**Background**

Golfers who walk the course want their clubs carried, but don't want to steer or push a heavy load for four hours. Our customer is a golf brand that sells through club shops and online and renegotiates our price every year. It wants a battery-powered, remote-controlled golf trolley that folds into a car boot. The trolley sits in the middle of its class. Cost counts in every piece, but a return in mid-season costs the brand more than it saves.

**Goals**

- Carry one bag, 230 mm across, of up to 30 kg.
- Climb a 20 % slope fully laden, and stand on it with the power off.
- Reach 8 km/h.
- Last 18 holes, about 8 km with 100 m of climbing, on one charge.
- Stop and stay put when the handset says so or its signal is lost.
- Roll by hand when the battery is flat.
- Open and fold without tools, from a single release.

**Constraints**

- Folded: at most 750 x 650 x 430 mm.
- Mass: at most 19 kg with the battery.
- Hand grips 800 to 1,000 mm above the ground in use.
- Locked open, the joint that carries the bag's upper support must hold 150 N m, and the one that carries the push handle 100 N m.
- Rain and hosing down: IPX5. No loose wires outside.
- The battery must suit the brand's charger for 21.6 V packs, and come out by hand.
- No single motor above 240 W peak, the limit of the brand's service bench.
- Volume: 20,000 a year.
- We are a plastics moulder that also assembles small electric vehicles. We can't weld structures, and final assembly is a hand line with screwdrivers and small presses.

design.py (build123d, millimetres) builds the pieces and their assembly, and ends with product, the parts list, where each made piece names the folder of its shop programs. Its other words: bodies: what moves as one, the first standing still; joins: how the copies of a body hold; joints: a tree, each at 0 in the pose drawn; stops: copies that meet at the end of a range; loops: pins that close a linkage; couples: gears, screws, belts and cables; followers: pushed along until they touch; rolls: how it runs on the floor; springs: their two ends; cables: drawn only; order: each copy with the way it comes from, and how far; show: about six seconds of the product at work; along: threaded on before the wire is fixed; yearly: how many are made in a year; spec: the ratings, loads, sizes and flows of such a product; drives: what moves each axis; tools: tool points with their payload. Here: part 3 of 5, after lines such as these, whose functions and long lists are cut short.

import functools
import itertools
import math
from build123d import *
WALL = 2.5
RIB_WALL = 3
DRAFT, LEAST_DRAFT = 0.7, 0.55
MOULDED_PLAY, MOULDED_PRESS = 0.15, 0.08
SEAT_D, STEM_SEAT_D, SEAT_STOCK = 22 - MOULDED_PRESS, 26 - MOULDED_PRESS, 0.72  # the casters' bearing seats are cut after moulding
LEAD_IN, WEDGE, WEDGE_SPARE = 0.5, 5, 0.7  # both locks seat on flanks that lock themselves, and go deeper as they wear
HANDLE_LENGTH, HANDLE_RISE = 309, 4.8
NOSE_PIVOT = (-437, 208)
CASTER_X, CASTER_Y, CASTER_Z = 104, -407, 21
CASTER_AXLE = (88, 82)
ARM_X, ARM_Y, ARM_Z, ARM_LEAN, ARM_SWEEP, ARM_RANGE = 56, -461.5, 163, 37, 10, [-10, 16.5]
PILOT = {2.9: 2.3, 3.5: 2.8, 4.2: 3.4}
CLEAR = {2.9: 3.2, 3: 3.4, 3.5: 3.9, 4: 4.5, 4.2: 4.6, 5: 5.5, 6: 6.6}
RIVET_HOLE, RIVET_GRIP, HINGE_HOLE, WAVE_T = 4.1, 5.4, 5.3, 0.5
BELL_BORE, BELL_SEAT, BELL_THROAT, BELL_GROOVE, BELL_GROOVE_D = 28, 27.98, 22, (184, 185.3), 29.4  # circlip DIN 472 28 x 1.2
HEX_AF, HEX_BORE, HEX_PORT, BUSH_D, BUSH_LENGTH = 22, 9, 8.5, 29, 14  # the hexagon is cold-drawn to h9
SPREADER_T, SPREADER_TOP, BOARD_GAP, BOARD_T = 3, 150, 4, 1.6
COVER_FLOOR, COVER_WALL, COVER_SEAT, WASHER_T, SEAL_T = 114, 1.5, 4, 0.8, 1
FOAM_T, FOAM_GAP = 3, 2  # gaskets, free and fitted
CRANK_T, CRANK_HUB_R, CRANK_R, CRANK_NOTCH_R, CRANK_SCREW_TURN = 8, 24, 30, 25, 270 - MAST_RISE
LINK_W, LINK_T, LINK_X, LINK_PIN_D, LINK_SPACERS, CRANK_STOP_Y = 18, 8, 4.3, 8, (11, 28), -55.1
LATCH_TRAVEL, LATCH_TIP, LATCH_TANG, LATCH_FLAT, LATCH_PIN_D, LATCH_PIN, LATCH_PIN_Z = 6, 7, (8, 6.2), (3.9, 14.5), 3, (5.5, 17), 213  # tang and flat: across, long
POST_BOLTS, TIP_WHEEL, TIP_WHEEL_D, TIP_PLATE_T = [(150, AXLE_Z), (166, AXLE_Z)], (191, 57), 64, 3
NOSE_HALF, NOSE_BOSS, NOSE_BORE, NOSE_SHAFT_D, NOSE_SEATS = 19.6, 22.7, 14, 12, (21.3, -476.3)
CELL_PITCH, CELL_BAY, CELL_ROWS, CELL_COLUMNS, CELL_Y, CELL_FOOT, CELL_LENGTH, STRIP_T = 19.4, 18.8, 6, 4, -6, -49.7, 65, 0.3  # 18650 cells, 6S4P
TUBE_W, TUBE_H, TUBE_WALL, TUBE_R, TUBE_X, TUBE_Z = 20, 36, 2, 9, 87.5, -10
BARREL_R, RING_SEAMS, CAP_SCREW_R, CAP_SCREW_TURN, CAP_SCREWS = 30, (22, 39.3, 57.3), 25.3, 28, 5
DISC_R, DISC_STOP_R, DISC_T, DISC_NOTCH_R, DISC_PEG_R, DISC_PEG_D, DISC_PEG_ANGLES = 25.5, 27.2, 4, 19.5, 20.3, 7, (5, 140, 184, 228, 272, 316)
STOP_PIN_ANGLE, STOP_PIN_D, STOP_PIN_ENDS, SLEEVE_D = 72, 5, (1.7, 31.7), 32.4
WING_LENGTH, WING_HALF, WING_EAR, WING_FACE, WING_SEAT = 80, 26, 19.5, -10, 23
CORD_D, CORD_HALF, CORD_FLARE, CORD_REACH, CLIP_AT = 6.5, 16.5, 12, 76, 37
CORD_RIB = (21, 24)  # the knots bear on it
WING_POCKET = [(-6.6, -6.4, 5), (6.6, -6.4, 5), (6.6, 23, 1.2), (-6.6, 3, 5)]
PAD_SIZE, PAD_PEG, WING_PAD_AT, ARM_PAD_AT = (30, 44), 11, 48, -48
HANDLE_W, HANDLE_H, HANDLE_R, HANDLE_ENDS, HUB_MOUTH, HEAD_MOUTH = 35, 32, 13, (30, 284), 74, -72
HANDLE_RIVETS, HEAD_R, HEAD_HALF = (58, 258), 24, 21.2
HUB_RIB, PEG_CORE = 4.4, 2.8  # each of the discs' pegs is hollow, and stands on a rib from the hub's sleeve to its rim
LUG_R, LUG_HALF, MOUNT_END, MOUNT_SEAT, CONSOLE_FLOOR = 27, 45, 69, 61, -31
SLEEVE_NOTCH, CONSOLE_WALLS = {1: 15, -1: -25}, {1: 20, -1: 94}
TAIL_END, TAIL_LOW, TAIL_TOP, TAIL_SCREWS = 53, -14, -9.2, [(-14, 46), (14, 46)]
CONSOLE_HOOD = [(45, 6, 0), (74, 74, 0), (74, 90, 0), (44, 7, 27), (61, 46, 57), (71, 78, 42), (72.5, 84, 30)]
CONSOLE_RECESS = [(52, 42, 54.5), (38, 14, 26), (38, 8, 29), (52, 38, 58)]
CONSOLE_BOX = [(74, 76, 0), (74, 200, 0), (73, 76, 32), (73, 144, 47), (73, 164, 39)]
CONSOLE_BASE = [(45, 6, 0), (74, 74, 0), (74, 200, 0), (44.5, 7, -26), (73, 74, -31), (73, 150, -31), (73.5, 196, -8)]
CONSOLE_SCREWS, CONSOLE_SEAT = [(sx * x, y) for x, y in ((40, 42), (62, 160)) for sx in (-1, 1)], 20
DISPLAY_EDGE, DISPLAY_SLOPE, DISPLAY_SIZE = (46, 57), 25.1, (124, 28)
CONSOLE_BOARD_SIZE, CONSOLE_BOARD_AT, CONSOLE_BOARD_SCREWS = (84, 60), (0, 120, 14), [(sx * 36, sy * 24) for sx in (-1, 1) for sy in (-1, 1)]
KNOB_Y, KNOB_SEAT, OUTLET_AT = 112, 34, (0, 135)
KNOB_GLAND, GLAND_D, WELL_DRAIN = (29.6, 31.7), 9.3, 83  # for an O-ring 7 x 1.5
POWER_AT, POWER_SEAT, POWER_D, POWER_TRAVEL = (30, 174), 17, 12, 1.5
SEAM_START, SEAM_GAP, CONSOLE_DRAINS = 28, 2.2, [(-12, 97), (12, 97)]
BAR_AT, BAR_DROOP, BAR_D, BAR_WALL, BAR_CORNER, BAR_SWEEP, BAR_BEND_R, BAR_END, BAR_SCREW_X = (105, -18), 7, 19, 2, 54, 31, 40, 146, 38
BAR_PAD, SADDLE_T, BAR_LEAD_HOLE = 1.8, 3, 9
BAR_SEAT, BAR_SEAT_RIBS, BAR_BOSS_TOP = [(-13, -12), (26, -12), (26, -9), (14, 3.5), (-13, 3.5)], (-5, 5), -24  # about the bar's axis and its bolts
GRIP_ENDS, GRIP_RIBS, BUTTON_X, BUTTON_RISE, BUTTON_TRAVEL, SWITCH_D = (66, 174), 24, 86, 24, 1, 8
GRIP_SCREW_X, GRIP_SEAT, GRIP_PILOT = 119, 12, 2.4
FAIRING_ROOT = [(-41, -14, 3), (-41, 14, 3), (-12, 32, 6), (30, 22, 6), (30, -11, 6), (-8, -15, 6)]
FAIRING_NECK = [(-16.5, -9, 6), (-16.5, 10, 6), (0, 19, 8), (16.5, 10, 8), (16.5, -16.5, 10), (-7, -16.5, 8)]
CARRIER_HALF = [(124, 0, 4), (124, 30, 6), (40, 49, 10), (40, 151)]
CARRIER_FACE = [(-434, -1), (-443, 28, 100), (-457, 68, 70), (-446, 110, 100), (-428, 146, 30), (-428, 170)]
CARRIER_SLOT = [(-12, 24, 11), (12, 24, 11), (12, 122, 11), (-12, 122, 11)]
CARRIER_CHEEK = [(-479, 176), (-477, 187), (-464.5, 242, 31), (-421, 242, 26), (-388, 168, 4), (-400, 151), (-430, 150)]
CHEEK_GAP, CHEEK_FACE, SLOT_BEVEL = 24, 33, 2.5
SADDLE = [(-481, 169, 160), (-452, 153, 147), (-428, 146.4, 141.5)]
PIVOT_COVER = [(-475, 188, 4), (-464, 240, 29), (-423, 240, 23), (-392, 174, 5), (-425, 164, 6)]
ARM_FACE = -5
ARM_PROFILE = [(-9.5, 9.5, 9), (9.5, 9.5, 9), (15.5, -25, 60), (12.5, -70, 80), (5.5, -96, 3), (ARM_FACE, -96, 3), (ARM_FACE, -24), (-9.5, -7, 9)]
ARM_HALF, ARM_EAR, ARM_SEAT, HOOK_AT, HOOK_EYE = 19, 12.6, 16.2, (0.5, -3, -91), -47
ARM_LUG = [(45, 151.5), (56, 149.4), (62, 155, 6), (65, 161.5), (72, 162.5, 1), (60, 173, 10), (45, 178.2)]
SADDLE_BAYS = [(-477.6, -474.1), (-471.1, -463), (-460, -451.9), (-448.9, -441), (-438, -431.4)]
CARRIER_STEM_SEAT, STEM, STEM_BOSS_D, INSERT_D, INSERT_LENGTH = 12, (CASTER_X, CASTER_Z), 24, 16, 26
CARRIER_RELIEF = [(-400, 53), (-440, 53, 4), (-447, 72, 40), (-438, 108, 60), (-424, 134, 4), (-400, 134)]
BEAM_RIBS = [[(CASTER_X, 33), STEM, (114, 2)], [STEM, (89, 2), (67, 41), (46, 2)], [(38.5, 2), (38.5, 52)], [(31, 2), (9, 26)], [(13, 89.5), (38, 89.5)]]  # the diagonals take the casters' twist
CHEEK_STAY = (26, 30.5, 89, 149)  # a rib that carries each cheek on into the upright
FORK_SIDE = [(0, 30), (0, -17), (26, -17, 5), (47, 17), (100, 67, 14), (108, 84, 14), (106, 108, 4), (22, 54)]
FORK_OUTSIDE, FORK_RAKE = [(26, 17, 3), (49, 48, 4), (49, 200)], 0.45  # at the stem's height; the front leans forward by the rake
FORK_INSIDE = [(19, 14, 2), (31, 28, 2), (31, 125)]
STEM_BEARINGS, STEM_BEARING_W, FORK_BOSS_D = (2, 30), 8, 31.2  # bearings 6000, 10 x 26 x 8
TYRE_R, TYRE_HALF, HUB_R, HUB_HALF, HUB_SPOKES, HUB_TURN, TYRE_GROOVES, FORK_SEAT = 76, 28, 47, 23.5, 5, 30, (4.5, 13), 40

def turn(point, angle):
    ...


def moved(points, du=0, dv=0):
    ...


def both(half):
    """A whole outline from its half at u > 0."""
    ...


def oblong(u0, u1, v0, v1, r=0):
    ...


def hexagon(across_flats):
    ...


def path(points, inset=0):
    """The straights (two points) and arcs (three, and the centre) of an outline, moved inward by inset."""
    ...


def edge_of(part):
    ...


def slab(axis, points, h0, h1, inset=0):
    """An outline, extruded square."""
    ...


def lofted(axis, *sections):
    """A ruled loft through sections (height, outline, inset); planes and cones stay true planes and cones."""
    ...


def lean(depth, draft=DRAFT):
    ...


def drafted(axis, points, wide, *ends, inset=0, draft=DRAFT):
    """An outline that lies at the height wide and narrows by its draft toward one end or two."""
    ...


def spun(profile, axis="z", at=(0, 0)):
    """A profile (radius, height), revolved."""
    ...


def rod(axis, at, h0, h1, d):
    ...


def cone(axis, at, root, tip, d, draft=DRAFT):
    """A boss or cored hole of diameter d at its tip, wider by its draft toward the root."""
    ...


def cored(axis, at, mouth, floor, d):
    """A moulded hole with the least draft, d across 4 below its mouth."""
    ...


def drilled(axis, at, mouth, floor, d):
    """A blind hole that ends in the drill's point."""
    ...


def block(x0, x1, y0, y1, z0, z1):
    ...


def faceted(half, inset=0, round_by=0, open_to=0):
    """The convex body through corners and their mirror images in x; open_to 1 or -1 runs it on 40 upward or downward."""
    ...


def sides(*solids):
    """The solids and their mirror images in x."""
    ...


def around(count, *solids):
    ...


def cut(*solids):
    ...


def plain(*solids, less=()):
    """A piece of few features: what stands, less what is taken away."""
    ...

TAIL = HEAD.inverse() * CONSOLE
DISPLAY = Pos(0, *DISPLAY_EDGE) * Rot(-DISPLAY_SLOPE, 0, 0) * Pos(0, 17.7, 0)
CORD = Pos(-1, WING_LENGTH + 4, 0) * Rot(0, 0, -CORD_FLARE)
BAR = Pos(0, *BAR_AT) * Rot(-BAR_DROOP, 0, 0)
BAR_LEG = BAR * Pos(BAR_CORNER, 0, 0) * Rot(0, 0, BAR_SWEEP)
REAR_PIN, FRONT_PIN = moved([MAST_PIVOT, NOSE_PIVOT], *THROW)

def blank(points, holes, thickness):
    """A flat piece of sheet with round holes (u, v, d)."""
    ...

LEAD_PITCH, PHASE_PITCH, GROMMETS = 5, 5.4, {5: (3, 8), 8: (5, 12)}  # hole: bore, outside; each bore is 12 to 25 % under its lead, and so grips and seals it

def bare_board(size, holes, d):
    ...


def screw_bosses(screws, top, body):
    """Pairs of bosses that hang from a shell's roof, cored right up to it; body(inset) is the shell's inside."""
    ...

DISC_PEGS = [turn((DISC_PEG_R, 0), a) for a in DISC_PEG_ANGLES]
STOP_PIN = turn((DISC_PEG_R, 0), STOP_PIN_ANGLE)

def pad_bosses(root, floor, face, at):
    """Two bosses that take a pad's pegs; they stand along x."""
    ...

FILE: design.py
def wing_pockets(reach=30):
    """The pointed recesses round the hinge's bolt and nut."""
    return [slab("z", WING_POCKET, s * (WING_SEAT + 1), s * reach) for s in (1, -1)]


def make_wing():
    """Its y runs from the hinge to the tip, its x outward; it serves both sides."""
    section = [(WING_FACE, -9.5, 9), (9.5, -9.5, 9), (9.5, 12, 10), (6.5, 45, 200), (8.5, WING_LENGTH - 0.25, 2), (WING_FACE + 3, WING_LENGTH, 2), (WING_FACE, WING_LENGTH - 9, 8)]
    plan = both([(WING_HALF, -10), (WING_HALF, 30, 50), (WING_HALF - 2, WING_LENGTH + 0.5, 4)])
    with BuildPart() as wing:
        add(slab("z", section, -30, 30) & drafted("x", [(p[1], p[0], *p[2:]) for p in plan], WING_FACE, 10, draft=1))
        cut(drafted("x", oblong(13, WING_LENGTH - 5, -21.5, 21.5, 2), WING_FACE - 0.1, 3.5, draft=1), drafted("x", oblong(-12, 10, -WING_EAR, WING_EAR), 11, WING_FACE - 1, inset=-0.46))
        cut(drafted("x", oblong(20, 52, -15, 15, 7), 10, 5.6, draft=20), drafted("x", oblong(12.6, 18.5, -23, 23, 1), WING_FACE - 0.1, 6.2))
        add(drafted("x", oblong(*CORD_RIB, -22, 22), 4, WING_FACE + 1))
        cut(*wing_pockets())
        pad_bosses(4, 3, WING_FACE, [(WING_PAD_AT + s * PAD_PEG, 0) for s in (-1, 1)])
        cut(rod("z", (0, 0), -30, 30, HINGE_HOLE), *(rod("z", (0, 0), s * WING_SEAT, s * 30, 10.4) for s in (-1, 1)), *(rod("y", (-1, s * CORD_HALF), CORD_RIB[0] - 0.5, WING_LENGTH, CORD_D + 0.1) for s in (-1, 1)))
    return wing.part


def make_bag_pad():
    """Ribbed, for the two wings and the two lower arms; its z points to the bag."""
    w, l = PAD_SIZE
    with BuildPart() as pad:
        add(lofted("z", *((h, oblong(-w / 2, w / 2, -l / 2, l / 2, 7), inset) for h, inset in ((0, 0), (2.5, 0.1), (4.5, 1.6), (5.5, 4)))))
        add([lofted("z", (5, oblong(-10, 10, y - 3, y + 3, 2.8), 0), (6.6, oblong(-10, 10, y - 3, y + 3, 2.8), 1.6)) for y in (-11, 0, 11)])
        add([rod("z", (0, s * PAD_PEG), -6, 1, 3.8) for s in (-1, 1)])
    return pad.part


def make_cord_loop():
    """Knotted at the wing's root: each leg is 139 long, and stretches by two thirds round a 230 bag."""
    knee, start = 7, (-1, CORD_RIB[0] - 1, -CORD_HALF)
    at = lambda y, z: (CORD * Pos(0, y, z)).position
    line = [Edge.make_line(start, (-1, WING_LENGTH + 1, -CORD_HALF)), Edge.make_tangent_arc((-1, WING_LENGTH + 1, -CORD_HALF), (0, 1, 0), at(3, -CORD_HALF)), Edge.make_line(at(3, -CORD_HALF), at(CORD_REACH - knee, -CORD_HALF))]
    line += [Edge.make_tangent_arc(line[-1] @ 1, line[-1] % 1, at(CORD_REACH, knee - CORD_HALF)), Edge.make_line(at(CORD_REACH, knee - CORD_HALF), at(CORD_REACH, 0))]
    leg = Solid.sweep(Face(Wire.make_circle(CORD_D / 2, Plane(start, z_dir=(0, 1, 0)))), Wire(line))
    knot = rod("y", (-1, -CORD_HALF), CORD_RIB[0] - 6, CORD_RIB[0], 8.4)
    return plain(leg, knot, leg.mirror(Plane.XY), knot.mirror(Plane.XY))


def make_cord_clip():
    """Snaps over both legs of a cord."""
    with BuildPart() as clip:
        add([*(cone("y", (0, s * CORD_HALF), 0, 19, CORD_D + 3.2) for s in (-1, 1)), drafted("y", oblong(1.8, 4.6, -CORD_HALF, CORD_HALF), 0, 19)])
        cut(*(cone("y", (0, s * CORD_HALF), 19, 0, CORD_D - 0.1, LEAST_DRAFT) for s in (-1, 1)), *(drafted("y", oblong(-8, 0, s * CORD_HALF - 2.7, s * CORD_HALF + 2.7), 19, 0) for s in (-1, 1)))
    return clip.part


def cord_end(*more):
    """A slit sleeve on the cord's bend: the cord pulls on its closed side, and its lips keep it on."""
    r, ends, closed = CORD_D / 2, CORD_HALF + 4, CORD_HALF - 7
    groove = both([(r, -r, 3.2), (r, 1.6, 1), (r - 0.55, 3.2, 1), (r - 0.55, 9)])
    with BuildPart() as end:
        add([drafted("z", oblong(-5.9, 5.9, -6, 5.9, 5.4), 0, -ends, ends), *more])
        for s in (-1, 1):
            cut(drafted("z", groove, s * (ends + 1), 0, inset=-0.15, draft=LEAST_DRAFT), drafted("z", oblong(-r, r, -20, 9), s * (ends + 1), s * closed, inset=-0.2, draft=LEAST_DRAFT))
    return end.part


def make_cord_hook():
    """Hooks into the other side's cord, over the bag."""
    hook = [(3.9, -1.5), (5.4, -2.4), (14.3, 14, 30), (9, 38, 8), (-3, 35, 5), (-2, 25), (0.6, 25.3), (-0.1, 33, 2.5), (7, 34.8, 5.5), (11.5, 14.6, 27)]
    return cord_end(drafted("z", hook, 0, -13, 13))


def make_cord_keeper():
    return cord_end()


# ---- Handle
def handle_section(inset=0):
    return oblong(-HANDLE_W / 2 + inset, HANDLE_W / 2 - inset, -HANDLE_H / 2 + inset, HANDLE_H / 2 - inset, HANDLE_R - inset)


def handle_pocket(mouth, floor):
    return drafted("y", handle_section(-0.05 - lean(mouth - floor, LEAST_DRAFT)), mouth, floor, draft=LEAST_DRAFT)


def make_handle_tube():
    return plain(slab("y", handle_section(), *HANDLE_ENDS), less=[slab("y", handle_section(TUBE_WALL), *HANDLE_ENDS), *(rod("z", (0, y), -30, 0, RIVET_HOLE) for y in HANDLE_RIVETS)])


def socket_body(y0, y1):
    """The sleeve round the handle tube, drafted from the middle outward."""
    w, h = HANDLE_W / 2 + RIVET_GRIP - 2, HANDLE_H / 2 + RIVET_GRIP - 2
    return slab("y", both([(0.01, -h - 0.15), (w, -h + 0.15, HANDLE_R + 3), (w, h - 0.15, HANDLE_R + 3), (0.01, h + 0.15)])[1:-1], y0, y1)


def hub_cores():
    return [handle_pocket(HUB_MOUTH + 1, 21) - rod("x", (0, 0), -30, 30, 2 * HANDLE_ENDS[0]), drafted("y", oblong(-6, 6, -5.5, 5.5, 2), HANDLE_ENDS[0] + 1, 8)]


HUB_STOP, STOP_HOLE = turn(STOP_PIN, -HANDLE_RISE), STOP_PIN_D + 0.1


def hub_moulding():
    half = RING_SEAMS[0]
    pegs = [turn(p, -HANDLE_RISE) for p in DISC_PEGS]
    ribs = [Rot(a - HANDLE_RISE, 0, 0) * drafted("x", oblong(15, 29, -HUB_RIB / 2, HUB_RIB / 2), 0, half + 1, draft=LEAST_DRAFT) for a in (STOP_PIN_ANGLE, *DISC_PEG_ANGLES)]
    with BuildPart() as hub:
        add([spun([(0, -half), (BARREL_R - 0.2, -half, 0.4), (BARREL_R + 0.05, 0), (BARREL_R - 0.2, half, 0.4), (0, half)], "x"), socket_body(15, HUB_MOUTH)])
        bosses = [*(cone("x", p, 0, half + 1, DISC_PEG_D + 0.2, LEAST_DRAFT) for p in pegs), cone("x", HUB_STOP, 0, half + 1, 9, LEAST_DRAFT)]
        room = spun([(17.8, 1.2), (26.6, 1.2), (26.85, half), (17.55, half)], "x").cut(*bosses, *ribs, slab("y", oblong(-9, 9, -8.5, 8.5, 3), 0, 40))
        cut(*sides(room, cone("x", (0, 0), half, 0, BUSH_D + 0.05, LEAST_DRAFT), cored("x", HUB_STOP, half, STOP_PIN_ENDS[0], STOP_HOLE - 0.5)))
        r, tip = (DISC_PEG_D - 0.15) / 2, half + DISC_T - 0.2
        add(sides(*(spun([(0, half - 1), (r + lean(DISC_T + 0.8), half - 1), (r, tip - LEAD_IN), (r - LEAD_IN, tip), (0, tip)], "x", p) for p in pegs)))
        cut(*sides(*(cored("x", p, half + DISC_T, 1.2, PEG_CORE) for p in pegs)))
        cut(*hub_cores(), rod("z", (0, HANDLE_RIVETS[0]), -30, 0, RIVET_HOLE))
    return hub.part


def make_handle_hub():
    floor, r = STOP_PIN_ENDS[0] + 0.5, STOP_HOLE / 2
    return plain(hub_moulding(), less=sides(spun([(0, floor - 0.6 * r), (r, floor), (r, BARREL_R), (0, BARREL_R)], "x", HUB_STOP)))


def head_cores():
    floor = HANDLE_ENDS[1] - HANDLE_LENGTH
    return [handle_pocket(HEAD_MOUTH - 1, -15) - rod("x", (0, 0), -30, 30, -2 * floor), drafted("y", oblong(-4.5, 4.5, 6.5, 14.5, 2), floor - 1, 30)]


def head_moulding():
    """Its tail, screwed to the console's base, takes the hands' torque."""
    tail = [drafted("x", oblong(15, TAIL_END, TAIL_LOW, TAIL_TOP, 1), 0, 0.4 - HEAD_HALF, HEAD_HALF - 0.4, draft=LEAST_DRAFT), slab("x", [(15, -10), (TAIL_END - 2, -10), (TAIL_END - 2, -7.5), (22, 10), (15, 10)], -1.7, 1.7)]
    with BuildPart() as head:
        add([spun([(0, -HEAD_HALF), (HEAD_R - 0.25, -HEAD_HALF, 0.8), (HEAD_R, 0), (HEAD_R - 0.25, HEAD_HALF, 0.8), (0, HEAD_HALF)], "x"), socket_body(HEAD_MOUTH + 14, HEAD_MOUTH + 28), *(TAIL * solid for solid in tail)])
        add([lofted("y", (HEAD_MOUTH, handle_section(-2.2), 0), (HEAD_MOUTH + 14, handle_section(-3.3), 0)), lofted("y", (HEAD_MOUTH + 28, handle_section(-3.3), 0), (-12, oblong(-20.8, 20.8, -19.6, 19.6, 11), 0))])
        room = spun([(7.5, 1.5), (HEAD_R - 3.3, 1.5), (HEAD_R - 3.05, HEAD_HALF), (7.25, HEAD_HALF)], "x").cut(slab("y", oblong(-7, 7, 3, 18, 3), -40, 40))
        cut(*sides(room, cone("x", (0, 0), HEAD_HALF, 0, 6.1, LEAST_DRAFT)))
        cut(*head_cores(), rod("z", (0, HANDLE_RIVETS[1] - HANDLE_LENGTH), -30, 0, RIVET_HOLE))
    return head.part


def make_handle_head():
    return plain(head_moulding(), less=[TAIL * rod("z", p, TAIL_LOW - 1, TAIL_TOP + 1, CLEAR[4.2]) for p in TAIL_SCREWS])


# ---- Console
def console_lugs(inset):
    return rod("x", (0, 0), -60, 60, 2 * (LUG_R - inset)) & drafted("z", oblong(-LUG_HALF - 0.3, LUG_HALF + 0.3, -40, 40), 0, -30, 30, inset=inset)


def console_half(way, body):
    """What both shells have round the head: the notch for its sleeve, the walls that clamp it, and the ribs that carry the bolt."""
    within = body(WALL / 2)
    walls = sides(drafted("z", oblong(HEAD_HALF + 0.05, HEAD_HALF + 3.2, -LUG_R, CONSOLE_WALLS[way]), way * 40, 0), drafted("z", oblong(HEAD_HALF + 1, LUG_HALF - 1, -1.9, 1.9), way * 40, 0))
    add([wall & within for wall in walls])
    cut(drafted("z", oblong(-HEAD_HALF - 0.05, HEAD_HALF + 0.05, -60, -6), 0, SLEEVE_NOTCH[way], inset=-lean(25)), rod("x", (0, 0), -60, 60, 6.2))


def make_console_top():
    def body(inset):
        hood = faceted(CONSOLE_HOOD, inset, open_to=-1) - faceted(CONSOLE_RECESS, -inset)
        wells = [cone("z", at, 70, floor - inset, d + 2 * inset, 3) for at, floor, d in (((0, KNOB_Y), KNOB_SEAT, 30), (POWER_AT, POWER_SEAT, 23))]
        drain = drafted("z", oblong(-5, 5, WELL_DRAIN, KNOB_Y), 70, KNOB_SEAT - inset, inset=-inset - 1)
        return hood.fuse(faceted(CONSOLE_BOX, inset, 6 - inset, open_to=-1), console_lugs(inset)).cut(*wells, drain)

    with BuildPart() as top:
        add(body(0))
        cut(body(WALL), block(-99, 99, -99, 250, -60, 0))
        console_half(1, body)
        posts = [(p[0], p[1] + CONSOLE_BOARD_AT[1]) for p in CONSOLE_BOARD_SCREWS]
        within = body(WALL / 2)
        add([cone("z", p, 60, CONSOLE_BOARD_AT[2] + BOARD_T, 5.8, LEAST_DRAFT) & within for p in posts])
        screw_bosses([(x, y, CONSOLE_SEAT) for x, y in CONSOLE_SCREWS if x > 0], 60, body)
        cut(*(cored("z", p, CONSOLE_BOARD_AT[2] + BOARD_T, 30, PILOT[2.9]) for p in posts), rod("z", POWER_AT, POWER_SEAT - WALL, POWER_SEAT, POWER_D + 0.2))
        add(cone("z", (0, KNOB_Y), KNOB_SEAT - 1, KNOB_GLAND[0], 13.5))
        cut(rod("z", (0, KNOB_Y), 25, 40, 7), rod("z", (0, KNOB_Y), *KNOB_GLAND, GLAND_D))
        cut(DISPLAY * lofted("z", (-1.2, display_outline(), 0), (1.2, display_outline(), -1.2)), DISPLAY * slab("z", display_outline(), -4, 0, inset=2.5))
    return top.part


def display_outline():
    return oblong(-DISPLAY_SIZE[0] / 2, DISPLAY_SIZE[0] / 2, -DISPLAY_SIZE[1] / 2, DISPLAY_SIZE[1] / 2, 3)


def bar_seat():
    """Beds the bar to above its axis, so that its bolt takes the grips' twist in shear"""
    side, r = slab("x", moved(BAR_SEAT, *BAR_AT), 0, 60), BAR_D / 2
    ribs = [drafted("z", moved(oblong(-RIB_WALL / 2, RIB_WALL / 2, 0, 200), BAR_SCREW_X + x), CONSOLE_FLOOR, 0) & side for x in BAR_SEAT_RIBS]
    bed = slab("x", moved(both([(r, -r, r - 0.2), (r + lean(BAR_D, LEAST_DRAFT), r)]), *BAR_AT), 0, 60)
    return cone("z", (BAR_SCREW_X, BAR_AT[0]), CONSOLE_FLOOR + 1, BAR_BOSS_TOP, 11.5).fuse(*ribs) - bed


def make_console_base():
    def body(inset):
        return faceted(CONSOLE_BASE, inset, open_to=1).fuse(console_lugs(inset))

    with BuildPart() as base:
        add(body(0))
        cut(body(WALL), block(-99, 99, -99, 250, 0, 60), block(-99, 99, SEAM_START, 250, -SEAM_GAP, 0), *(rod("z", p, CONSOLE_FLOOR, -25, 4) for p in CONSOLE_DRAINS))
        console_half(-1, body)
        add(sides(drafted("z", oblong(28, 72.6, BAR_AT[0] - 12, BAR_AT[0] + 27, 3), CONSOLE_FLOOR + 0.5, CONSOLE_FLOOR - BAR_PAD, draft=20)))  # pads that carry the bar's legs
        within, y, under = body(WALL / 2), TAIL_SCREWS[0][1], TAIL_LOW + lean(11, LEAST_DRAFT)
        ribs = [drafted("z", oblong(-38, 38, y - 1.6, y + 1.6), -33, TAIL_LOW - 1), drafted("z", oblong(-46, 46, CONSOLE_WALLS[-1] - 3.6, CONSOLE_WALLS[-1] - 0.4), -33, TAIL_LOW)]
        add([rib & within for rib in (*ribs, *(cone("z", p, -33, under, 8.6) for p in TAIL_SCREWS))])
        cut(*(cored("z", p, under, under - 12.2, PILOT[4.2]) for p in TAIL_SCREWS))
        add([*(cone("z", p, -40, CONSOLE_SEAT, 11.2) & within for p in CONSOLE_SCREWS), *sides(bar_seat())])
        cut(*(cone("z", p, -40, CONSOLE_SEAT - WALL, 7.2) for p in CONSOLE_SCREWS), *(rod("z", p, 0, CONSOLE_SEAT, CLEAR[3.5]) for p in CONSOLE_SCREWS))
        cut(*sides(Pos(BAR_CORNER, *BAR_AT) * Rot(0, 0, BAR_SWEEP) * slab("x", both([(BAR_D / 2 + 0.1, -BAR_D / 2 - 2.3, 9), (BAR_D / 2 + 0.6, 30)]), 9, 45), rod("z", (BAR_SCREW_X, BAR_AT[0]), CONSOLE_FLOOR - BAR_PAD, -25, CLEAR[5])), rod("z", OUTLET_AT, CONSOLE_FLOOR, -25, 16.3))
    return base.part


def console_gasket_outline():
    """An open strip along the shells' seam, from one lug round the back to the other."""
    (x0, y0, _), (x, knee, _), (_, back, _) = CONSOLE_BASE[:3]
    start = SEAM_START + 0.5
    root = x0 + (x - x0) * (start - y0) / (knee - y0)
    strip = lambda inset, r: [(root - 1.09 * inset, start), (x - inset, knee + 0.2 * inset), (x - inset, back - inset - 0.5, r)]
    outside, inside = both(strip(0.15, 5))[::-1], both(strip(0.15 + WALL, 2.5))
    return [*outside, *inside]


def make_console_gasket():
    return blank(console_gasket_outline(), [], FOAM_T)


def make_display_window():
    return plain(slab("z", display_outline(), -1.15, 0, inset=0.1), slab("z", display_outline(), -2.5, -1, inset=2.7))


def make_console_board():
    lugs = [slab("z", moved(oblong(-1.4, 1.4, -0.75, 0.75, 0.7), 0, KNOB_Y - CONSOLE_BOARD_AT[1] + s * 5.6), 0, BOARD_T) for s in (-1, 1)]
    return plain(bare_board(CONSOLE_BOARD_SIZE, CONSOLE_BOARD_SCREWS, 3.2), less=lugs)


def make_speed_knob():
    """Sits on the encoder's 6 mm D-shaft"""
    with BuildPart() as knob:
        add(spun([(0, 10), (12.6, 10, 1.5), (13, 0), (11, 0), (10.7, 8), (5, 8), (4.8, 1.5), (0, 1.5)]))
        cut(encoder_shaft(-1, 7.5, 5.9), *around(18, cone("z", (13.6, 0), 11, 1.5, 2.4)))
    return knob.part


def encoder_shaft(z0, z1, d=6):
    return rod("z", (0, 0), z0, z1, d) - block(1.5, 4, -4, 4, z0, z1)


def make_accessory_mount():
    """A toothed face for the umbrella or cup holder; it also takes the head of the console's clamp bolt."""
    start = LUG_HALF + 0.3
    with BuildPart() as mount:
        add(spun([(3.3, start), (6.5, start), (6.7, MOUNT_SEAT - 3), (9.9, MOUNT_SEAT - 2.5), (10, MOUNT_END - 3), (17.2, MOUNT_END - 3), (17.5, start), (20, start), (19.7, MOUNT_END, 0.6), (7.2, MOUNT_END), (7, MOUNT_SEAT), (3.1, MOUNT_SEAT)], "x"))
        tooth = slab("y", [(MOUNT_END - 0.6, 0), (MOUNT_END + 0.1, -0.8), (MOUNT_END + 0.1, 0.8)], 12, 21)
        cut(*(tooth.rotate(Axis.X, 10 * k) for k in range(36)), slab("z", [(start - 1, 3.5), (start + 9, 26), (start - 1, 26)], -30, 30))
    return mount.part


def make_handlebar():
    """Swept back on both sides; the grip switches' leads run inside it."""
    tip = moved([turn((BAR_END, 0), BAR_SWEEP)], BAR_CORNER)[0]
    line = Wire([edge_of(part) for part in path(both([(BAR_CORNER, 0, BAR_BEND_R), tip])) if part[0].Y + part[1].Y < 2 * tip[1] - 1])
    start, leg = Plane(line @ 0, z_dir=line % 0), BAR.inverse() * BAR_LEG
    holes = [Rot(BAR_DROOP, 0, 0) * rod("z", (BAR_SCREW_X, 0), -BAR_D, BAR_D, CLEAR[5]), *(leg * Rot(-BUTTON_RISE, 0, 0) * hole for hole in (rod("y", (BUTTON_X, 0), -BAR_D, 0, SWITCH_D), rod("z", (GRIP_SCREW_X, 0), -BAR_D, 0, GRIP_PILOT)))]
    with BuildPart() as bar:
        add(Solid.sweep(Face(Wire.make_circle(BAR_D / 2, start), [Wire.make_circle(BAR_D / 2 - BAR_WALL, start)]), line))
        cut(*sides(*holes), rod("z", (0, 0), 0, BAR_D, BAR_LEAD_HOLE))
    return bar.part


def make_bar_fairing():
    """Its x runs along the bar's leg; its slanted root lies on the console's side."""
    end = GRIP_ENDS[0]
    with BuildPart() as fairing:
        add(lofted("x", (0, FAIRING_ROOT, 0), (end, FAIRING_NECK, 0)))
        cut(lofted("x", (0, FAIRING_ROOT, 2.4), (end - WALL, FAIRING_NECK, 2.3)), cone("x", (0, 0), end - 3, end, BAR_D + 0.1, 7))
        cut(BAR_LEG.inverse() * block(-50, CONSOLE_BASE[1][0] + 0.05, 0, 250, -80, 60))
    return fairing.part


def make_right_bar_fairing():
    return mirror(make_bar_fairing(), Plane.YZ)


def button_outline():
    return oblong(BUTTON_X - 16, BUTTON_X + 16, -4.6, 4.6, 4.5)


def make_grip():
    """Its button looks along -y; it is ribbed on top, and a screw in its smooth underside keeps it from turning."""
    start, end = GRIP_ENDS
    bore, first = BAR_D / 2 - 0.25, BUTTON_X + 20
    radius = lambda x: 16.4 - 3.8 * (x - first) / (end - 3 - first)
    with BuildPart() as grip:
        add(spun([(bore, start), (16.4, start), (16.4, first), (12.6, end - 3, 1.5), (10.5, end), (8, end - 0.6), (0, end - 0.6), (0, end - 4), (8.5, end - 4), (bore, BAR_END + 1)], "x"))
        add(drafted("y", button_outline(), -12, -16.9, inset=-2.3, draft=3))
        cut(drafted("y", button_outline(), -20, -5, inset=-0.6, draft=1))
        ribs = [first + 2 + k * (end - first - 8) / GRIP_RIBS for k in range(GRIP_RIBS)]
        cut(*(spun([(radius(x) - 0.5, x), (radius(x) + 0.5, x - 1), (radius(x) + 0.5, x + 1)], "x") & block(start, end, -0.7 * radius(x), 20, 0.5, 20) for x in ribs))
        cut(rod("z", (GRIP_SCREW_X, 0), -20, 0, CLEAR[2.9]), cone("z", (GRIP_SCREW_X, 0), -20, -GRIP_SEAT, 6.2))
    return grip.part


def make_right_grip():
    return mirror(make_grip(), Plane.XY)


def make_grip_button():
    with BuildPart() as button:
        add(drafted("y", button_outline(), -13.5, -18.5, draft=3))
        fillet(button.faces().sort_by(Axis.Y)[0].edges(), 2.5)
        cut(drafted("y", button_outline(), -13.4, -16.3, inset=1.6, draft=3).cut(rod("y", (BUTTON_X, 0), -20, -10, 7)), rod("y", (BUTTON_X, 0), -16.3, -13, 3.65))
    return button.part


def make_grip_switch():
    """Bedded in sealant, which keeps the rain out of the bar"""
    room = [rod("y", (BUTTON_X, 0), -12, -8, 3.6), rod("y", (BUTTON_X, 0), -9, BUTTON_TRAVEL - 8, 4.8)]
    return plain(rod("y", (BUTTON_X, 0), -9.6, 0, SWITCH_D - 0.1), rod("y", (BUTTON_X, 0), -11.5, -9.55, 9), less=room)


def make_switch_plunger():
    return plain(rod("y", (BUTTON_X, 0), -16.3, -8, 3.5), rod("y", (BUTTON_X, 0), -9, -8, 4.7))


# ---- Front carrier
def carrier_face(inset):
    return slab("x", [*moved(CARRIER_FACE, inset), (-380, 170), (-380, -1)], -130, 130)

def saddle_bays():
    """The pockets between the saddle's ribs, open to the side and below the pivot cover."""
    floor = lofted("y", *((y, [(20, crown + 3.4), (26, crown + 2.9), (45, foot + 3.4), (200, foot), (200, 200), (20, 200)], 0) for y, crown, foot in SADDLE))
    top = lambda y: min(183.5, PIVOT_COVER[0][1] - 0.48 * (y - PIVOT_COVER[0][0]) - 4)
    return [drafted("x", [(y0, 140), (y1, 140), (y1, top(y1)), (y0, top(y0))], 73, CHEEK_GAP + 3.8, draft=LEAST_DRAFT) & floor for y0, y1 in SADDLE_BAYS]


def beam_rib(start, end):
    angle = math.degrees(math.atan2(end[1] - start[1], end[0] - start[0]))
    plan = [turn(p, angle) for p in oblong(-1, math.dist(start, end) + 1, -RIB_WALL / 2, RIB_WALL / 2)]
    return drafted("y", moved(plan, *start), -460, CASTER_Y)


def side_relief(reach=60):
    """The shallow panel in each side of the upright."""
    return slab("x", CARRIER_RELIEF, CARRIER_HALF[-1][0] - 1.1, reach)


def carrier_moulding():
    back, lug = CASTER_Y, (ARM_X, ARM_Z)
    arch = lambda crown, foot: both([(24, crown, 60), (45, foot), (50, foot + 5), (50, 175), (CHEEK_FACE, 187)])
    with BuildPart() as carrier:
        add(drafted("y", both(CARRIER_HALF), back, -460) & carrier_face(0))
        fillet([e for e in carrier.edges() if e.center().Y < back - 5 and e.center().Z < 145 and abs(e.center().X) > 1 and abs((e % 0.5).Y) < 0.9], 3.5)
        add(lofted("y", *((y, arch(crown, foot), 0.4 * k) for k, (y, crown, foot) in enumerate(SADDLE))))
        cut(drafted("y", both(CARRIER_HALF), back + 0.1, -460, inset=RIB_WALL + 0.5) & carrier_face(RIB_WALL + 0.5))
        within = drafted("y", both(CARRIER_HALF), back, -460, inset=1.5)
        ribs = [*(beam_rib(a, b) & within for line in BEAM_RIBS for a, b in zip(line, line[1:])), drafted("y", oblong(*CHEEK_STAY), -460, back)]
        add([solid & carrier_face(2.6) for solid in (drafted("y", CARRIER_SLOT, -460, back, inset=-RIB_WALL), *sides(cone("y", STEM, -460, back, STEM_BOSS_D, LEAST_DRAFT) & within, *ribs))])
        add(sides(slab("x", CARRIER_CHEEK, CHEEK_GAP - 1, CHEEK_FACE)))
        cut(*sides(cone("y", lug, -490, ARM_Y - ARM_EAR, 20), cone("y", lug, -420, ARM_Y + ARM_EAR, 20)))
        add(sides(drafted("y", ARM_LUG, ARM_Y + ARM_EAR, ARM_Y - ARM_EAR)))
        cut(*sides(*saddle_bays(), *(drafted("x", oblong(y0, y1, 140, 165), 73, 50, draft=LEAST_DRAFT) for y0, y1 in SADDLE_BAYS[1:3])))
        window = slab("x", [(-490, 175.3), (-480, 174.8), (-466, 165.8, 30), (-450, 157.6, 40), (-429, 150.7), (-380, 150), (-380, 260), (-490, 260)], -40, 40)
        cut(window & drafted("y", oblong(-CHEEK_GAP - 0.6, CHEEK_GAP + 0.6, 100, 300), -380, -490, draft=LEAST_DRAFT), drafted("y", CARRIER_SLOT, -462, back + 1, inset=-0.7))
        chamfer([e for e in carrier.edges() if abs(e.center().X) < 13 and 20 < e.center().Z < 125 and e.center().Y < -435 and abs((e % 0.5).Y) < 0.9], SLOT_BEVEL)
        cut(*sides(drafted("x", PIVOT_COVER, 60, CHEEK_FACE, inset=-0.8), drafted("x", PIVOT_COVER, CHEEK_FACE, CHEEK_GAP + 3.6, inset=0.8).cut(cone("x", NOSE_PIVOT, 20, 50, 19), cone("x", FRONT_PIN, 20, 50, 15), block(0, 50, FRONT_PIN[0] - 5, FRONT_PIN[0] + 6.5, 160, FRONT_PIN[1]))))
        cut(*sides(drafted("x", [(-428.4, 151.6), (-402, 153), (-391, 168.2), (-392, 170.6), (-405, 170), (-410, 166), (-428.4, 161)], 60, CHEEK_GAP + 3.6)))
        cut(rod("x", NOSE_PIVOT, -40, 40, NOSE_SHAFT_D + MOULDED_PLAY), rod("x", FRONT_PIN, -40, 40, LINK_PIN_D + MOULDED_PLAY))
        cut(*sides(cone("y", STEM, back, -450, INSERT_D - 1.5, LEAST_DRAFT) & carrier_face(RIB_WALL), side_relief()))
    return carrier.part


def make_front_carrier():
    return plain(carrier_moulding(), less=sides(rod("y", (ARM_X, ARM_Z), -490, -440, HINGE_HOLE), drilled("y", STEM, CASTER_Y, CASTER_Y - INSERT_LENGTH, INSERT_D)))


def make_stem_insert():
    """Knurled, and pressed hot into the carrier. Its bore takes the stem's shoulder, so that the thread only clamps"""
    r, seat_r, floor = (INSERT_D + MOULDED_PRESS) / 2, SHOULDER_SCREW_D / 2 + 0.01, -INSERT_LENGTH
    outside = [(r, 0), (r, floor + LEAD_IN), (r - LEAD_IN, floor)]
    inside = [(SHOULDER_SCREW_M / 2, floor), (SHOULDER_SCREW_M / 2, -CARRIER_STEM_SEAT), (seat_r, -CARRIER_STEM_SEAT), (seat_r, -0.3), (seat_r + 0.3, 0)]
    with BuildPart() as insert:
        add(spun([*outside, *inside]))
    return insert.part


def make_pivot_cover():
    with BuildPart() as cover:
        add(lofted("x", (CHEEK_FACE, PIVOT_COVER, 0), (CHEEK_FACE + 1.5, PIVOT_COVER, 0.2), (CHEEK_FACE + 3, PIVOT_COVER, 3)))
        add(spun([(0, CHEEK_FACE + 1), (17, CHEEK_FACE + 1), (17, CHEEK_FACE + 2.9), (7, CHEEK_FACE + 5), (0, CHEEK_FACE + 5)], "x", NOSE_PIVOT))
        cut(rod("x", NOSE_PIVOT, 30, 45, 9.15), cone("x", NOSE_PIVOT, 45, CHEEK_FACE + 1.7, 11), rod("x", FRONT_PIN, 30, 45, CLEAR[3]), cone("x", FRONT_PIN, 45, CHEEK_FACE + 1.5, 6))
    return cover.part


def make_right_pivot_cover():
    return mirror(make_pivot_cover(), Plane.YZ)


def make_lower_arm():
    """Its y is the hinge, its z runs up the face that bears on the bag; below the hinge it sweeps forward."""
    swept = lambda solid: Rot(-ARM_SWEEP, 0, 0) * solid
    plan = [(ARM_HALF, 20), (ARM_HALF, -14, 30), *(turn(p, -ARM_SWEEP) for p in ((ARM_HALF, -64, 80), (13.5, -96, 9), (-15, -96, 9), (-ARM_HALF, -64, 80))), (-ARM_HALF, -10, 30), (-ARM_HALF, 20)]
    inner = slab("y", [(-20, -14.5), (10.5, -15), *moved(ARM_PROFILE[2:5], -RIB_WALL), (-20, -96)], -40, 40)
    with BuildPart() as arm:
        add(slab("y", ARM_PROFILE, -40, 40) & drafted("x", plan, -12, 30, draft=0.8))
        cut(drafted("x", oblong(-ARM_EAR - 0.75, ARM_EAR + 0.75, -12, 30), -13, 20, draft=LEAST_DRAFT))
        cut(inner & drafted("x", plan, -12, 30, inset=RIB_WALL) & swept(drafted("x", oblong(-30, 30, -69.5, 0), -12, 30)), inner & swept(drafted("x", oblong(-10.5, 9.5, -93, -88.7, 1.5), -12, 30)))
        pad_bosses(12.8, 8.5, ARM_FACE, [turn((0, ARM_PAD_AT + s * PAD_PEG), -ARM_SWEEP) for s in (-1, 1)])
        cut(swept(drafted("x", oblong(-12.7, 11.9, -86, -72, 3), 30, -12, inset=-0.3)), rod("y", (0, 0), -25, 25, HINGE_HOLE), *(rod("y", (0, 0), s * ARM_SEAT, s * 25, 10.4) for s in (-1, 1)))
    return arm.part


def make_right_lower_arm():
    return mirror(make_lower_arm(), Plane.YZ)


def make_snap_hook():
    """A wire hook with its cross bar, swivel eye and the cord's ferrule; its origin lies in the middle of its bow."""
    line = [edge_of([Vector(p.X, 0, p.Y) for p in part]) for part in path(both([(11.5, 11.5, 11), (11.5, -10, 20), (4.5, -34, 4)]))]
    bow = Solid.sweep(Face(Wire.make_circle(2.2, Plane(line[0] @ 0, z_dir=line[0] % 0))), Wire(line))
    return plain(bow, rod("x", (0, -21), -8.5, 8.5, 3.4), Solid.make_torus(4.6, 1.9, Plane((0, 0, -36), z_dir=(1, 0, 0))), rod("z", (0, 0), HOOK_EYE, -41, 7))


# ---- Casters
def nut_pocket():
    """Keeps the axle's nut from turning"""
    return drafted("x", moved(hexagon(13.4), *CASTER_AXLE), -50, -FORK_SEAT)


def make_fork(seat_d=STEM_SEAT_D):
    top, foot, end = 110, -25, STEM_BEARINGS[1] + STEM_BEARING_W
    body = lambda inset: lofted("z", *((z, moved(both(FORK_OUTSIDE), 0, -FORK_RAKE * z), inset + lean(top - z, LEAST_DRAFT)) for z in (foot, top)))
    floor = slab("x", [(0, -30), *moved(FORK_SIDE[2:5], -2.6, 2.6), (103, top), (0, top)], -50, 50)
    pockets = [[(-15, 4, 1), (15, 4, 1), (15, 10.5, 1), (-15, 10.5, 1)], *([(s * x, y, 1) for x, y in plan] for s in (1, -1) for plan in (((20, 10), (24, 2), (44, 21), (33, 25)), ((34.5, 29), (46, 25), (46, 68), (34.5, 68))))]
    with BuildPart() as fork:
        add(slab("x", FORK_SIDE, -50, 50) & body(0))
        cut(drafted("z", both(FORK_INSIDE), top, foot, inset=-0.8, draft=LEAST_DRAFT) & body(RIB_WALL + 0.3))
        cut(*(drafted("z", plan, top, foot, draft=LEAST_DRAFT, inset=-0.5) & body(RIB_WALL) & floor for plan in pockets))
        cut(*sides(*(drafted("z", oblong(34.5, 45.7, 71.5, 103, 1), mouth, CASTER_AXLE[1] + gap, draft=LEAST_DRAFT).cut(rod("x", CASTER_AXLE, 30, 50, 20)) for mouth, gap in ((top, 1.5), (40, -1.5)))))
        rings = [cone("y", (0, 0), 30, 0.8, FORK_BOSS_D + 0.8), spun([(17.5, 0.8), (20, 0.8), (20.3, 24), (17.2, 24)], "y")]
        add([cone("y", (0, 0), 3, end, FORK_BOSS_D, LEAST_DRAFT), *(ring - body(1) for ring in rings)])
        cut(rod("y", (0, 0), 0, 40, 22), rod("y", (0, 0), 0, STEM_BEARINGS[0] + STEM_BEARING_W, seat_d), cone("y", (0, 0), 50, end, STEM_SEAT_D + 0.5), rod("y", (0, 0), STEM_BEARINGS[1], 40, seat_d))
        cut(*sides(drafted("y", oblong(16.8, 22, -5, 5), 0, 4.5, draft=2)), rod("x", CASTER_AXLE, -50, 50, 8.1), rod("x", CASTER_AXLE, FORK_SEAT, 50, 16), nut_pocket())
    return fork.part


def make_front_hub(seat_d=SEAT_D):
    """Bearings 608, 8 x 22 x 7, sit in both ends of its boss; its spokes are the walls of five pockets."""
    seat_r = seat_d / 2
    half = [(9, 0), (HUB_R, 0), (HUB_R - 0.25, HUB_HALF - 2.5), (HUB_R - 3.5, HUB_HALF - 2.5), (HUB_R - 3.8, 1.5), (14.3, 1.5), (14, HUB_HALF), (seat_r, HUB_HALF), (seat_r, HUB_HALF - 7), (9.2, HUB_HALF - 7)]
    pocket = [(18, -7, 2), (52, -31.5), (52, 31.5), (18, 7, 2)]
    face = spun([(0, -17), (20, -17), (HUB_R - 2, -10), (HUB_R - 2, 10), (20, 17), (0, 17)])
    walls = drafted("z", pocket, 0, -HUB_HALF, HUB_HALF).cut(*(drafted("z", pocket, s * HUB_HALF, 0, inset=2.4) for s in (-1, 1))) & face
    with BuildPart() as hub:
        add([spun(half), spun([(r, -z) for r, z in half])])
        add(around(HUB_SPOKES, walls))
    return hub.part


def make_front_tyre():
    side = [(HUB_R - 0.25, HUB_HALF - 2.5), (HUB_R + 7, TYRE_HALF, 4), (TYRE_R - 0.8, TYRE_HALF, 14.5)]
    with BuildPart() as tyre:
        add(spun([(HUB_R, 0), *side, (TYRE_R, 0), *((p[0], -p[1], *p[2:]) for p in reversed(side))]))
        cut(*(spun([(TYRE_R - 0.8, s * z), (TYRE_R + 1, s * z - 1.4), (TYRE_R + 1, s * z + 1.4)]) for z in TYRE_GROOVES for s in (-1, 1)))
    return tyre.part


# ---- Standard parts, to their sizes
SCREW_HEADS = {"TAPPING": {2.9: (5.5, 2.4), 3.5: (6.6, 2.9), 4.2: (8, 3.5)}, "ISO4762": {4: (7, 4), 5: (8.5, 5), 6: (10, 6), 8: (13, 8)}, "ISO7380": {3: (5.7, 1.65), 5: (9.5, 2.75), 6: (10.5, 3.3), 8: (14, 4.4)}}
NUTS = {5: (8, 4.7, 6.2), 6: (10, 5.2, 7), 8: (13, 6.8, 9.2)}


@functools.cache
def make_screw(kind, d, length):
    wide, high = SCREW_HEADS[kind][d]
    point = (0.1 * d, 0.8 * d) if kind == "TAPPING" else (0.38 * d, 0.12 * d)
    crown = {"TAPPING": [(wide / 2, high, 0.5 * high)], "ISO4762": [(wide / 2, high, 0.1 * high)], "ISO7380": [(wide / 2, 0.3 * high), (0.3 * wide, high, high)]}[kind]
    body = spun([(0, -length), (point[0], -length), (d / 2, point[1] - length), (d / 2, 0), (wide / 2, 0), *crown, (0, high)])
    cross = [block(-a, a, -b, b, 0.45 * high, high) for a, b in ((0.45 * d, 0.1 * d), (0.1 * d, 0.45 * d))]
    return plain(body, less=cross if kind == "TAPPING" else [slab("z", hexagon((0.8 if kind == "ISO4762" else 0.62) * d), 0.4 * high, high)])


@functools.cache
def make_nut(d, locking=True):
    flats, high, whole = NUTS[d]
    return plain(slab("z", hexagon(flats), 0, high), rod("z", (0, 0), 0, whole if locking else high, 0.93 * flats), less=[rod("z", (0, 0), 0, whole, d)])


@functools.cache
def make_ring(bore, outside, length):
    """A spacer, or a bearing's ring."""
    return plain(rod("z", (0, 0), 0, length, outside), less=[rod("z", (0, 0), 0, length, bore)])


def make_coil(wire, outside, length):
    return make_ring(outside - 2 * wire, outside, length)


def make_bearing(bore, outside, width):
    split = bore + 0.32 * (outside - bore)
    return make_ring(bore, split, width), make_ring(split + 0.6, outside, width)


BLIND_RIVET_D = 4  # body diameter
BLIND_RIVET_GRIP = RIVET_GRIP
BLIND_RIVET_HEAD = 8.4  # head diameter
BLIND_RIVET_RIM = 0.59  # thickness of the head's rim, over the sheet
BLIND_RIVET_CROWN = 1.7  # height of the head over the sheet
BLIND_RIVET_SINK = 0.0  # depth of the 120 degree countersink, 0 for a dome head
BLIND_RIVET_BULB = 5.8  # diameter of the set blind end
BLIND_RIVET_MANDREL = 2.45  # mandrel diameter


def make_blind_rivet_body():
    bore, back = BLIND_RIVET_MANDREL / 2, -BLIND_RIVET_GRIP
    with BuildPart() as body:
        with BuildSketch(Plane.XZ):
            with BuildLine():
                Polyline((BLIND_RIVET_HEAD / 2, BLIND_RIVET_RIM), (BLIND_RIVET_HEAD / 2, 0), (BLIND_RIVET_D / 2, -BLIND_RIVET_SINK), (BLIND_RIVET_D / 2, back))
                Spline((BLIND_RIVET_D / 2, back), (BLIND_RIVET_BULB / 2, back - 0.4 * BLIND_RIVET_D), (0.54 * BLIND_RIVET_D, back - BLIND_RIVET_D), tangents=((1, 0), (-0.2, -1)))  # swollen by the mandrel
                Polyline((0.54 * BLIND_RIVET_D, back - BLIND_RIVET_D), (bore, back - BLIND_RIVET_D), (bore, BLIND_RIVET_CROWN))
                ThreePointArc((bore, BLIND_RIVET_CROWN), (0.32 * BLIND_RIVET_HEAD, BLIND_RIVET_RIM + 0.72 * (BLIND_RIVET_CROWN - BLIND_RIVET_RIM)), (BLIND_RIVET_HEAD / 2, BLIND_RIVET_RIM))
            make_face()
        revolve(axis=Axis.Z)
    return body.part


def make_blind_rivet_mandrel():
    top, tail = 0.3 * BLIND_RIVET_CROWN, -BLIND_RIVET_GRIP - BLIND_RIVET_D
    with BuildPart() as mandrel:
        with Locations((0, 0, (top + tail) / 2)):
            Cylinder(BLIND_RIVET_MANDREL / 2, top - tail)  # broken off inside the head
        with Locations((0, 0, tail - 0.2 * BLIND_RIVET_D)):
            Cylinder(0.46 * BLIND_RIVET_D, 0.4 * BLIND_RIVET_D)
        fillet(mandrel.edges().group_by(Axis.Z)[0], 0.25 * BLIND_RIVET_D)
    return mandrel.part


def make_set_screw():
    """ISO 4026, M4 x 12."""
    return plain(spun([(0, -12), (1.55, -12), (2, -11.5), (2, 0), (0, 0)]), less=[slab("z", hexagon(2), -3.9, 0)])


def make_stop_pin():
    d, length = STOP_PIN_D, STOP_PIN_ENDS[1] - STOP_PIN_ENDS[0]
    return plain(spun([(0, 0), (d / 2 - 0.9, 0), (d / 2, 0.8), (d / 2, length - 0.8), (d / 2 - 0.4, length), (0, length)]))


SPRING_PIN_D = 5  # nominal diameter: that of the drilled hole
SPRING_PIN_L = 24  # length
SPRING_PIN_WALL = 1  # wall thickness
SPRING_PIN_CHAMFER = 1  # length of the tapered ends
SPRING_PIN_SLOT = 0.6  # slot width, fitted


def make_spring_pin_pin():
    with BuildPart() as pin:
        with Locations((0, 0, -SPRING_PIN_L / 2)):
            Cylinder(SPRING_PIN_D / 2, SPRING_PIN_L)
            chamfer(pin.edges().filter_by(GeomType.CIRCLE), SPRING_PIN_CHAMFER, 0.5 * SPRING_PIN_WALL)
            Cylinder(SPRING_PIN_D / 2 - SPRING_PIN_WALL, SPRING_PIN_L, mode=Mode.SUBTRACT)
        with Locations((0, -SPRING_PIN_D / 2, -SPRING_PIN_L / 2)):
            Box(SPRING_PIN_SLOT, SPRING_PIN_D, SPRING_PIN_L, mode=Mode.SUBTRACT)
    return pin.part


def make_latch_pin():
    """ISO 8752, 3 x 18."""
    return plain(make_ring(1.8, LATCH_PIN_D, 18), less=[block(0, LATCH_PIN_D, -0.2, 0.2, 0, 18)])


def make_seal_lip():
    """Of a bonded seal; it stands out of its steel ring until the screw is tight."""
    return plain(spun([(2.25, 0.3), (2.4, -0.15), (2.55, -0.15), (2.79, 0), (2.79, SEAL_T), (2.55, SEAL_T + 0.15), (2.4, SEAL_T + 0.15), (2.25, SEAL_T - 0.3)]))


def make_circlip():
    return plain(make_ring(23.6, BELL_GROOVE_D, 1.2), less=[block(-3, 3, 0, 20, 0, 2)])


def make_shaft_seal():
    return plain(spun([(6, 0), (14, 0), (14, 7), (12, 7), (12, 2), (8, 2), (7.5, 6), (6, 6)]))


def make_e_clip():
    return plain(make_ring(7, 14, 0.9), less=[slab("z", [(-2.9, 0), (2.9, 0), (3.2, 8), (-3.2, 8)], 0, 1)])


def make_clevis_pin():
    r, grip = LINK_PIN_D / 2, CRANK_T / 2 + LINK_X + LINK_T + 0.1
    return plain(spun([(0, -3), (7, -3), (7, 0), (r, 0), (r, grip), (3.5, grip), (3.5, grip + 0.95), (r, grip + 0.95), (r, grip + 2.5), (0, grip + 2.5)]))


def make_cable_adjuster():
    return plain(rod("z", (0, 0), -10, 0, 12), slab("z", hexagon(17), 0, 5), less=[rod("z", (0, 0), -10, -3, 8.6), rod("z", (0, 0), -3, 0, 2.5), rod("z", (0, 0), 0, 5, 4.4)])


def make_tip_wheel():
    r = TIP_WHEEL_D / 2
    return plain(spun([(4.05, -12), (11, -12), (19, -9), (20, -12), (r, -12, 11), (r, 12, 11), (20, 12), (19, 9), (11, 12), (4.05, 12)]))


def make_cell():
    """Plus is the button; the sleeve holds an insulating ring round it."""
    return plain(spun([(0, 0), (9.2, 0, 0.4), (9.2, 64.9, 0.4), (4.5, 64.9), (4.5, 63.8), (3.3, 63.8), (3.3, CELL_LENGTH), (0, CELL_LENGTH)]))


FLANGED_BUSH_BORE = 12  # shaft diameter
FLANGED_BUSH_OD = 14  # housing bore
FLANGED_BUSH_L = 12  # length in all, flange included
FLANGED_BUSH_FLANGE = 20  # flange diameter
FLANGED_BUSH_T = 1  # flange thickness
FLANGED_BUSH_CH = 0.8  # length of the lead-in outside


def make_flanged_bush_bush():
    with BuildPart() as bush:
        with Locations((0, 0, FLANGED_BUSH_T - FLANGED_BUSH_L)):
            Cylinder(FLANGED_BUSH_OD / 2, FLANGED_BUSH_L, align=(Align.CENTER, Align.CENTER, Align.MIN))
        chamfer(bush.edges().filter_by(GeomType.CIRCLE).sort_by(Axis.Z)[0], FLANGED_BUSH_CH, FLANGED_BUSH_CH * math.tan(math.radians(30)), reference=bush.faces().filter_by(GeomType.CYLINDER)[0])
        Cylinder(FLANGED_BUSH_FLANGE / 2, FLANGED_BUSH_T, align=(Align.CENTER, Align.CENTER, Align.MIN))
        Cylinder(FLANGED_BUSH_BORE / 2, 3 * FLANGED_BUSH_L, mode=Mode.SUBTRACT)
        rims = bush.edges().filter_by(GeomType.CIRCLE)
        chamfer(rims.group_by(Axis.Z)[-1].sort_by(SortBy.RADIUS)[0], 0.3 * FLANGED_BUSH_T)
        fillet(rims.group_by(Axis.Z)[-1].sort_by(SortBy.RADIUS)[-1], 0.2 * FLANGED_BUSH_T)
    return bush.part


def make_bumper():
    return plain(spun([(2, 0), (10, 0), (9, 9.6, 1), (4, 9.6), (4, 2.8), (2, 2.8)]))


SHOULDER_SCREW_D = 10  # shoulder diameter, h8
SHOULDER_SCREW_L = 50  # shoulder length, +0.25 / 0
SHOULDER_SCREW_M = 8  # thread, major diameter
SHOULDER_SCREW_PITCH = 1.25  # thread pitch
SHOULDER_SCREW_B = 13  # thread length below the shoulder, neck included
SHOULDER_SCREW_NECK = 6.25  # neck diameter between thread and shoulder
SHOULDER_SCREW_NECKW = 2.8  # neck length, without thread
SHOULDER_SCREW_RELIEF = 2  # grinding relief under the head, where the shoulder doesn't guide
SHOULDER_SCREW_HEAD = 16  # head diameter
SHOULDER_SCREW_K = 7  # head height
SHOULDER_SCREW_HEX = 5  # hexagon socket, across flats
SHOULDER_SCREW_SOCKET = 4.2  # socket depth


def make_shoulder_screw_screw():
    down = (Align.CENTER, Align.CENTER, Align.MAX)
    with BuildPart() as screw:
        with Locations((0, 0, SHOULDER_SCREW_L + SHOULDER_SCREW_K)):
            Cylinder(SHOULDER_SCREW_HEAD / 2, SHOULDER_SCREW_K, align=down)
        chamfer(screw.edges().group_by(Axis.Z)[-1], 0.04 * SHOULDER_SCREW_HEAD)
        with BuildSketch(Plane.XY.offset(SHOULDER_SCREW_L + SHOULDER_SCREW_K)):
            RegularPolygon(SHOULDER_SCREW_HEX / 2, 6, major_radius=False)
        extrude(amount=-SHOULDER_SCREW_SOCKET, mode=Mode.SUBTRACT)
        with Locations((0, 0, SHOULDER_SCREW_L)):
            Cylinder(0.47 * SHOULDER_SCREW_D, SHOULDER_SCREW_RELIEF, align=down)
        with Locations((0, 0, SHOULDER_SCREW_L - SHOULDER_SCREW_RELIEF)):
            Cylinder(SHOULDER_SCREW_D / 2, SHOULDER_SCREW_L - SHOULDER_SCREW_RELIEF, align=down)  # the ground shoulder
        chamfer(screw.edges().group_by(Axis.Z)[0], 0.03 * SHOULDER_SCREW_D)
        Cylinder(SHOULDER_SCREW_NECK / 2, SHOULDER_SCREW_NECKW, align=down)
        with Locations((0, 0, -SHOULDER_SCREW_NECKW)):
            Cylinder(SHOULDER_SCREW_M / 2, SHOULDER_SCREW_B - SHOULDER_SCREW_NECKW, align=down)  # the thread, at its major diameter
        chamfer(screw.edges().group_by(Axis.Z)[0], 0.6 * SHOULDER_SCREW_PITCH)
    return screw.part


def make_encoder_body():
    return plain(block(-6, 6, -6.5, 6.5, 0, 6.5), rod("z", (0, 0), 6, 13.9, 11), rod("z", (0, 0), 6, 18, 6.9), less=[rod("z", (0, 0), 2, 18, 6.05)])


def make_encoder_shaft():
    return plain(rod("z", (0, 0), 2.05, 19.4, 6), encoder_shaft(19, 26.9))


def make_power_switch():
    """Its bezel has a gasket; its origin lies on the panel."""
    return plain(rod("z", (0, 0), -22, 0, POWER_D), rod("z", (0, 0), 0, 1.5, 15), less=[rod("z", (0, 0), -3, 1.5, 9.1), rod("z", (0, 0), -5.5, -2.5, 10.1)])


def make_power_button():
    return plain(rod("z", (0, 0), -3, 3, 9), rod("z", (0, 0), POWER_TRAVEL - 5.5, -2.5, 10))


def make_panel_nut(d, flats):
    return plain(slab("z", hexagon(flats), 0, 3), less=[rod("z", (0, 0), 0, 3, d)])


@functools.cache
def make_lead_plug(lead, d, length):
    """A mated pair of overmoulded plugs."""
    r, end = d / 2, length / 2
    half = [(0, end), (lead / 2 + 0.6, end), (r, end - 8), (r, 0.5), (r - 0.4, 0)]
    return plain(spun([*half, *((u, -z) for u, z in half[-2::-1])]))


def make_display():
    return plain(block(-58, 58, -11, 11, -8.5, -2.5))


def make_outlet():
    return plain(rod("z", (0, 0), 0, 20, 16), rod("z", (0, 0), -2, 0, 20), less=[slab("z", oblong(-4.2, 4.2, -1.3, 1.3, 1.25), -2, 5)])


@functools.cache
def make_cable_bush(hole, length):
    return plain(make_ring(hole - 1.6, hole + 0.1, length), Pos(0, 0, -1) * make_ring(hole - 1.6, hole + 2.5, 1))


@functools.cache
def make_grommet(hole):
    bore, outside = GROMMETS[hole]
    lip = 1.5 if hole < 8 else 1.8
    return plain(spun([(bore / 2, lip), (outside / 2, lip, 0.8), (outside / 2, 0), (hole / 2, 0), (hole / 2, -COVER_WALL), (outside / 2, -COVER_WALL), (outside / 2, -COVER_WALL - lip, 0.8), (bore / 2, -COVER_WALL - lip)]))


def make_saddle_washer():
    """Its origin lies on the tube's axis."""
    return plain(rod("z", (0, 0), 7.8, BAR_D / 2 + SADDLE_T, 12), less=[rod("x", (0, 0), -9, 9, BAR_D), rod("z", (0, 0), 0, 20, 5.3)])


def make_thermistor():
    return plain(block(-2, 2, -5, 5, 0, 1.2))
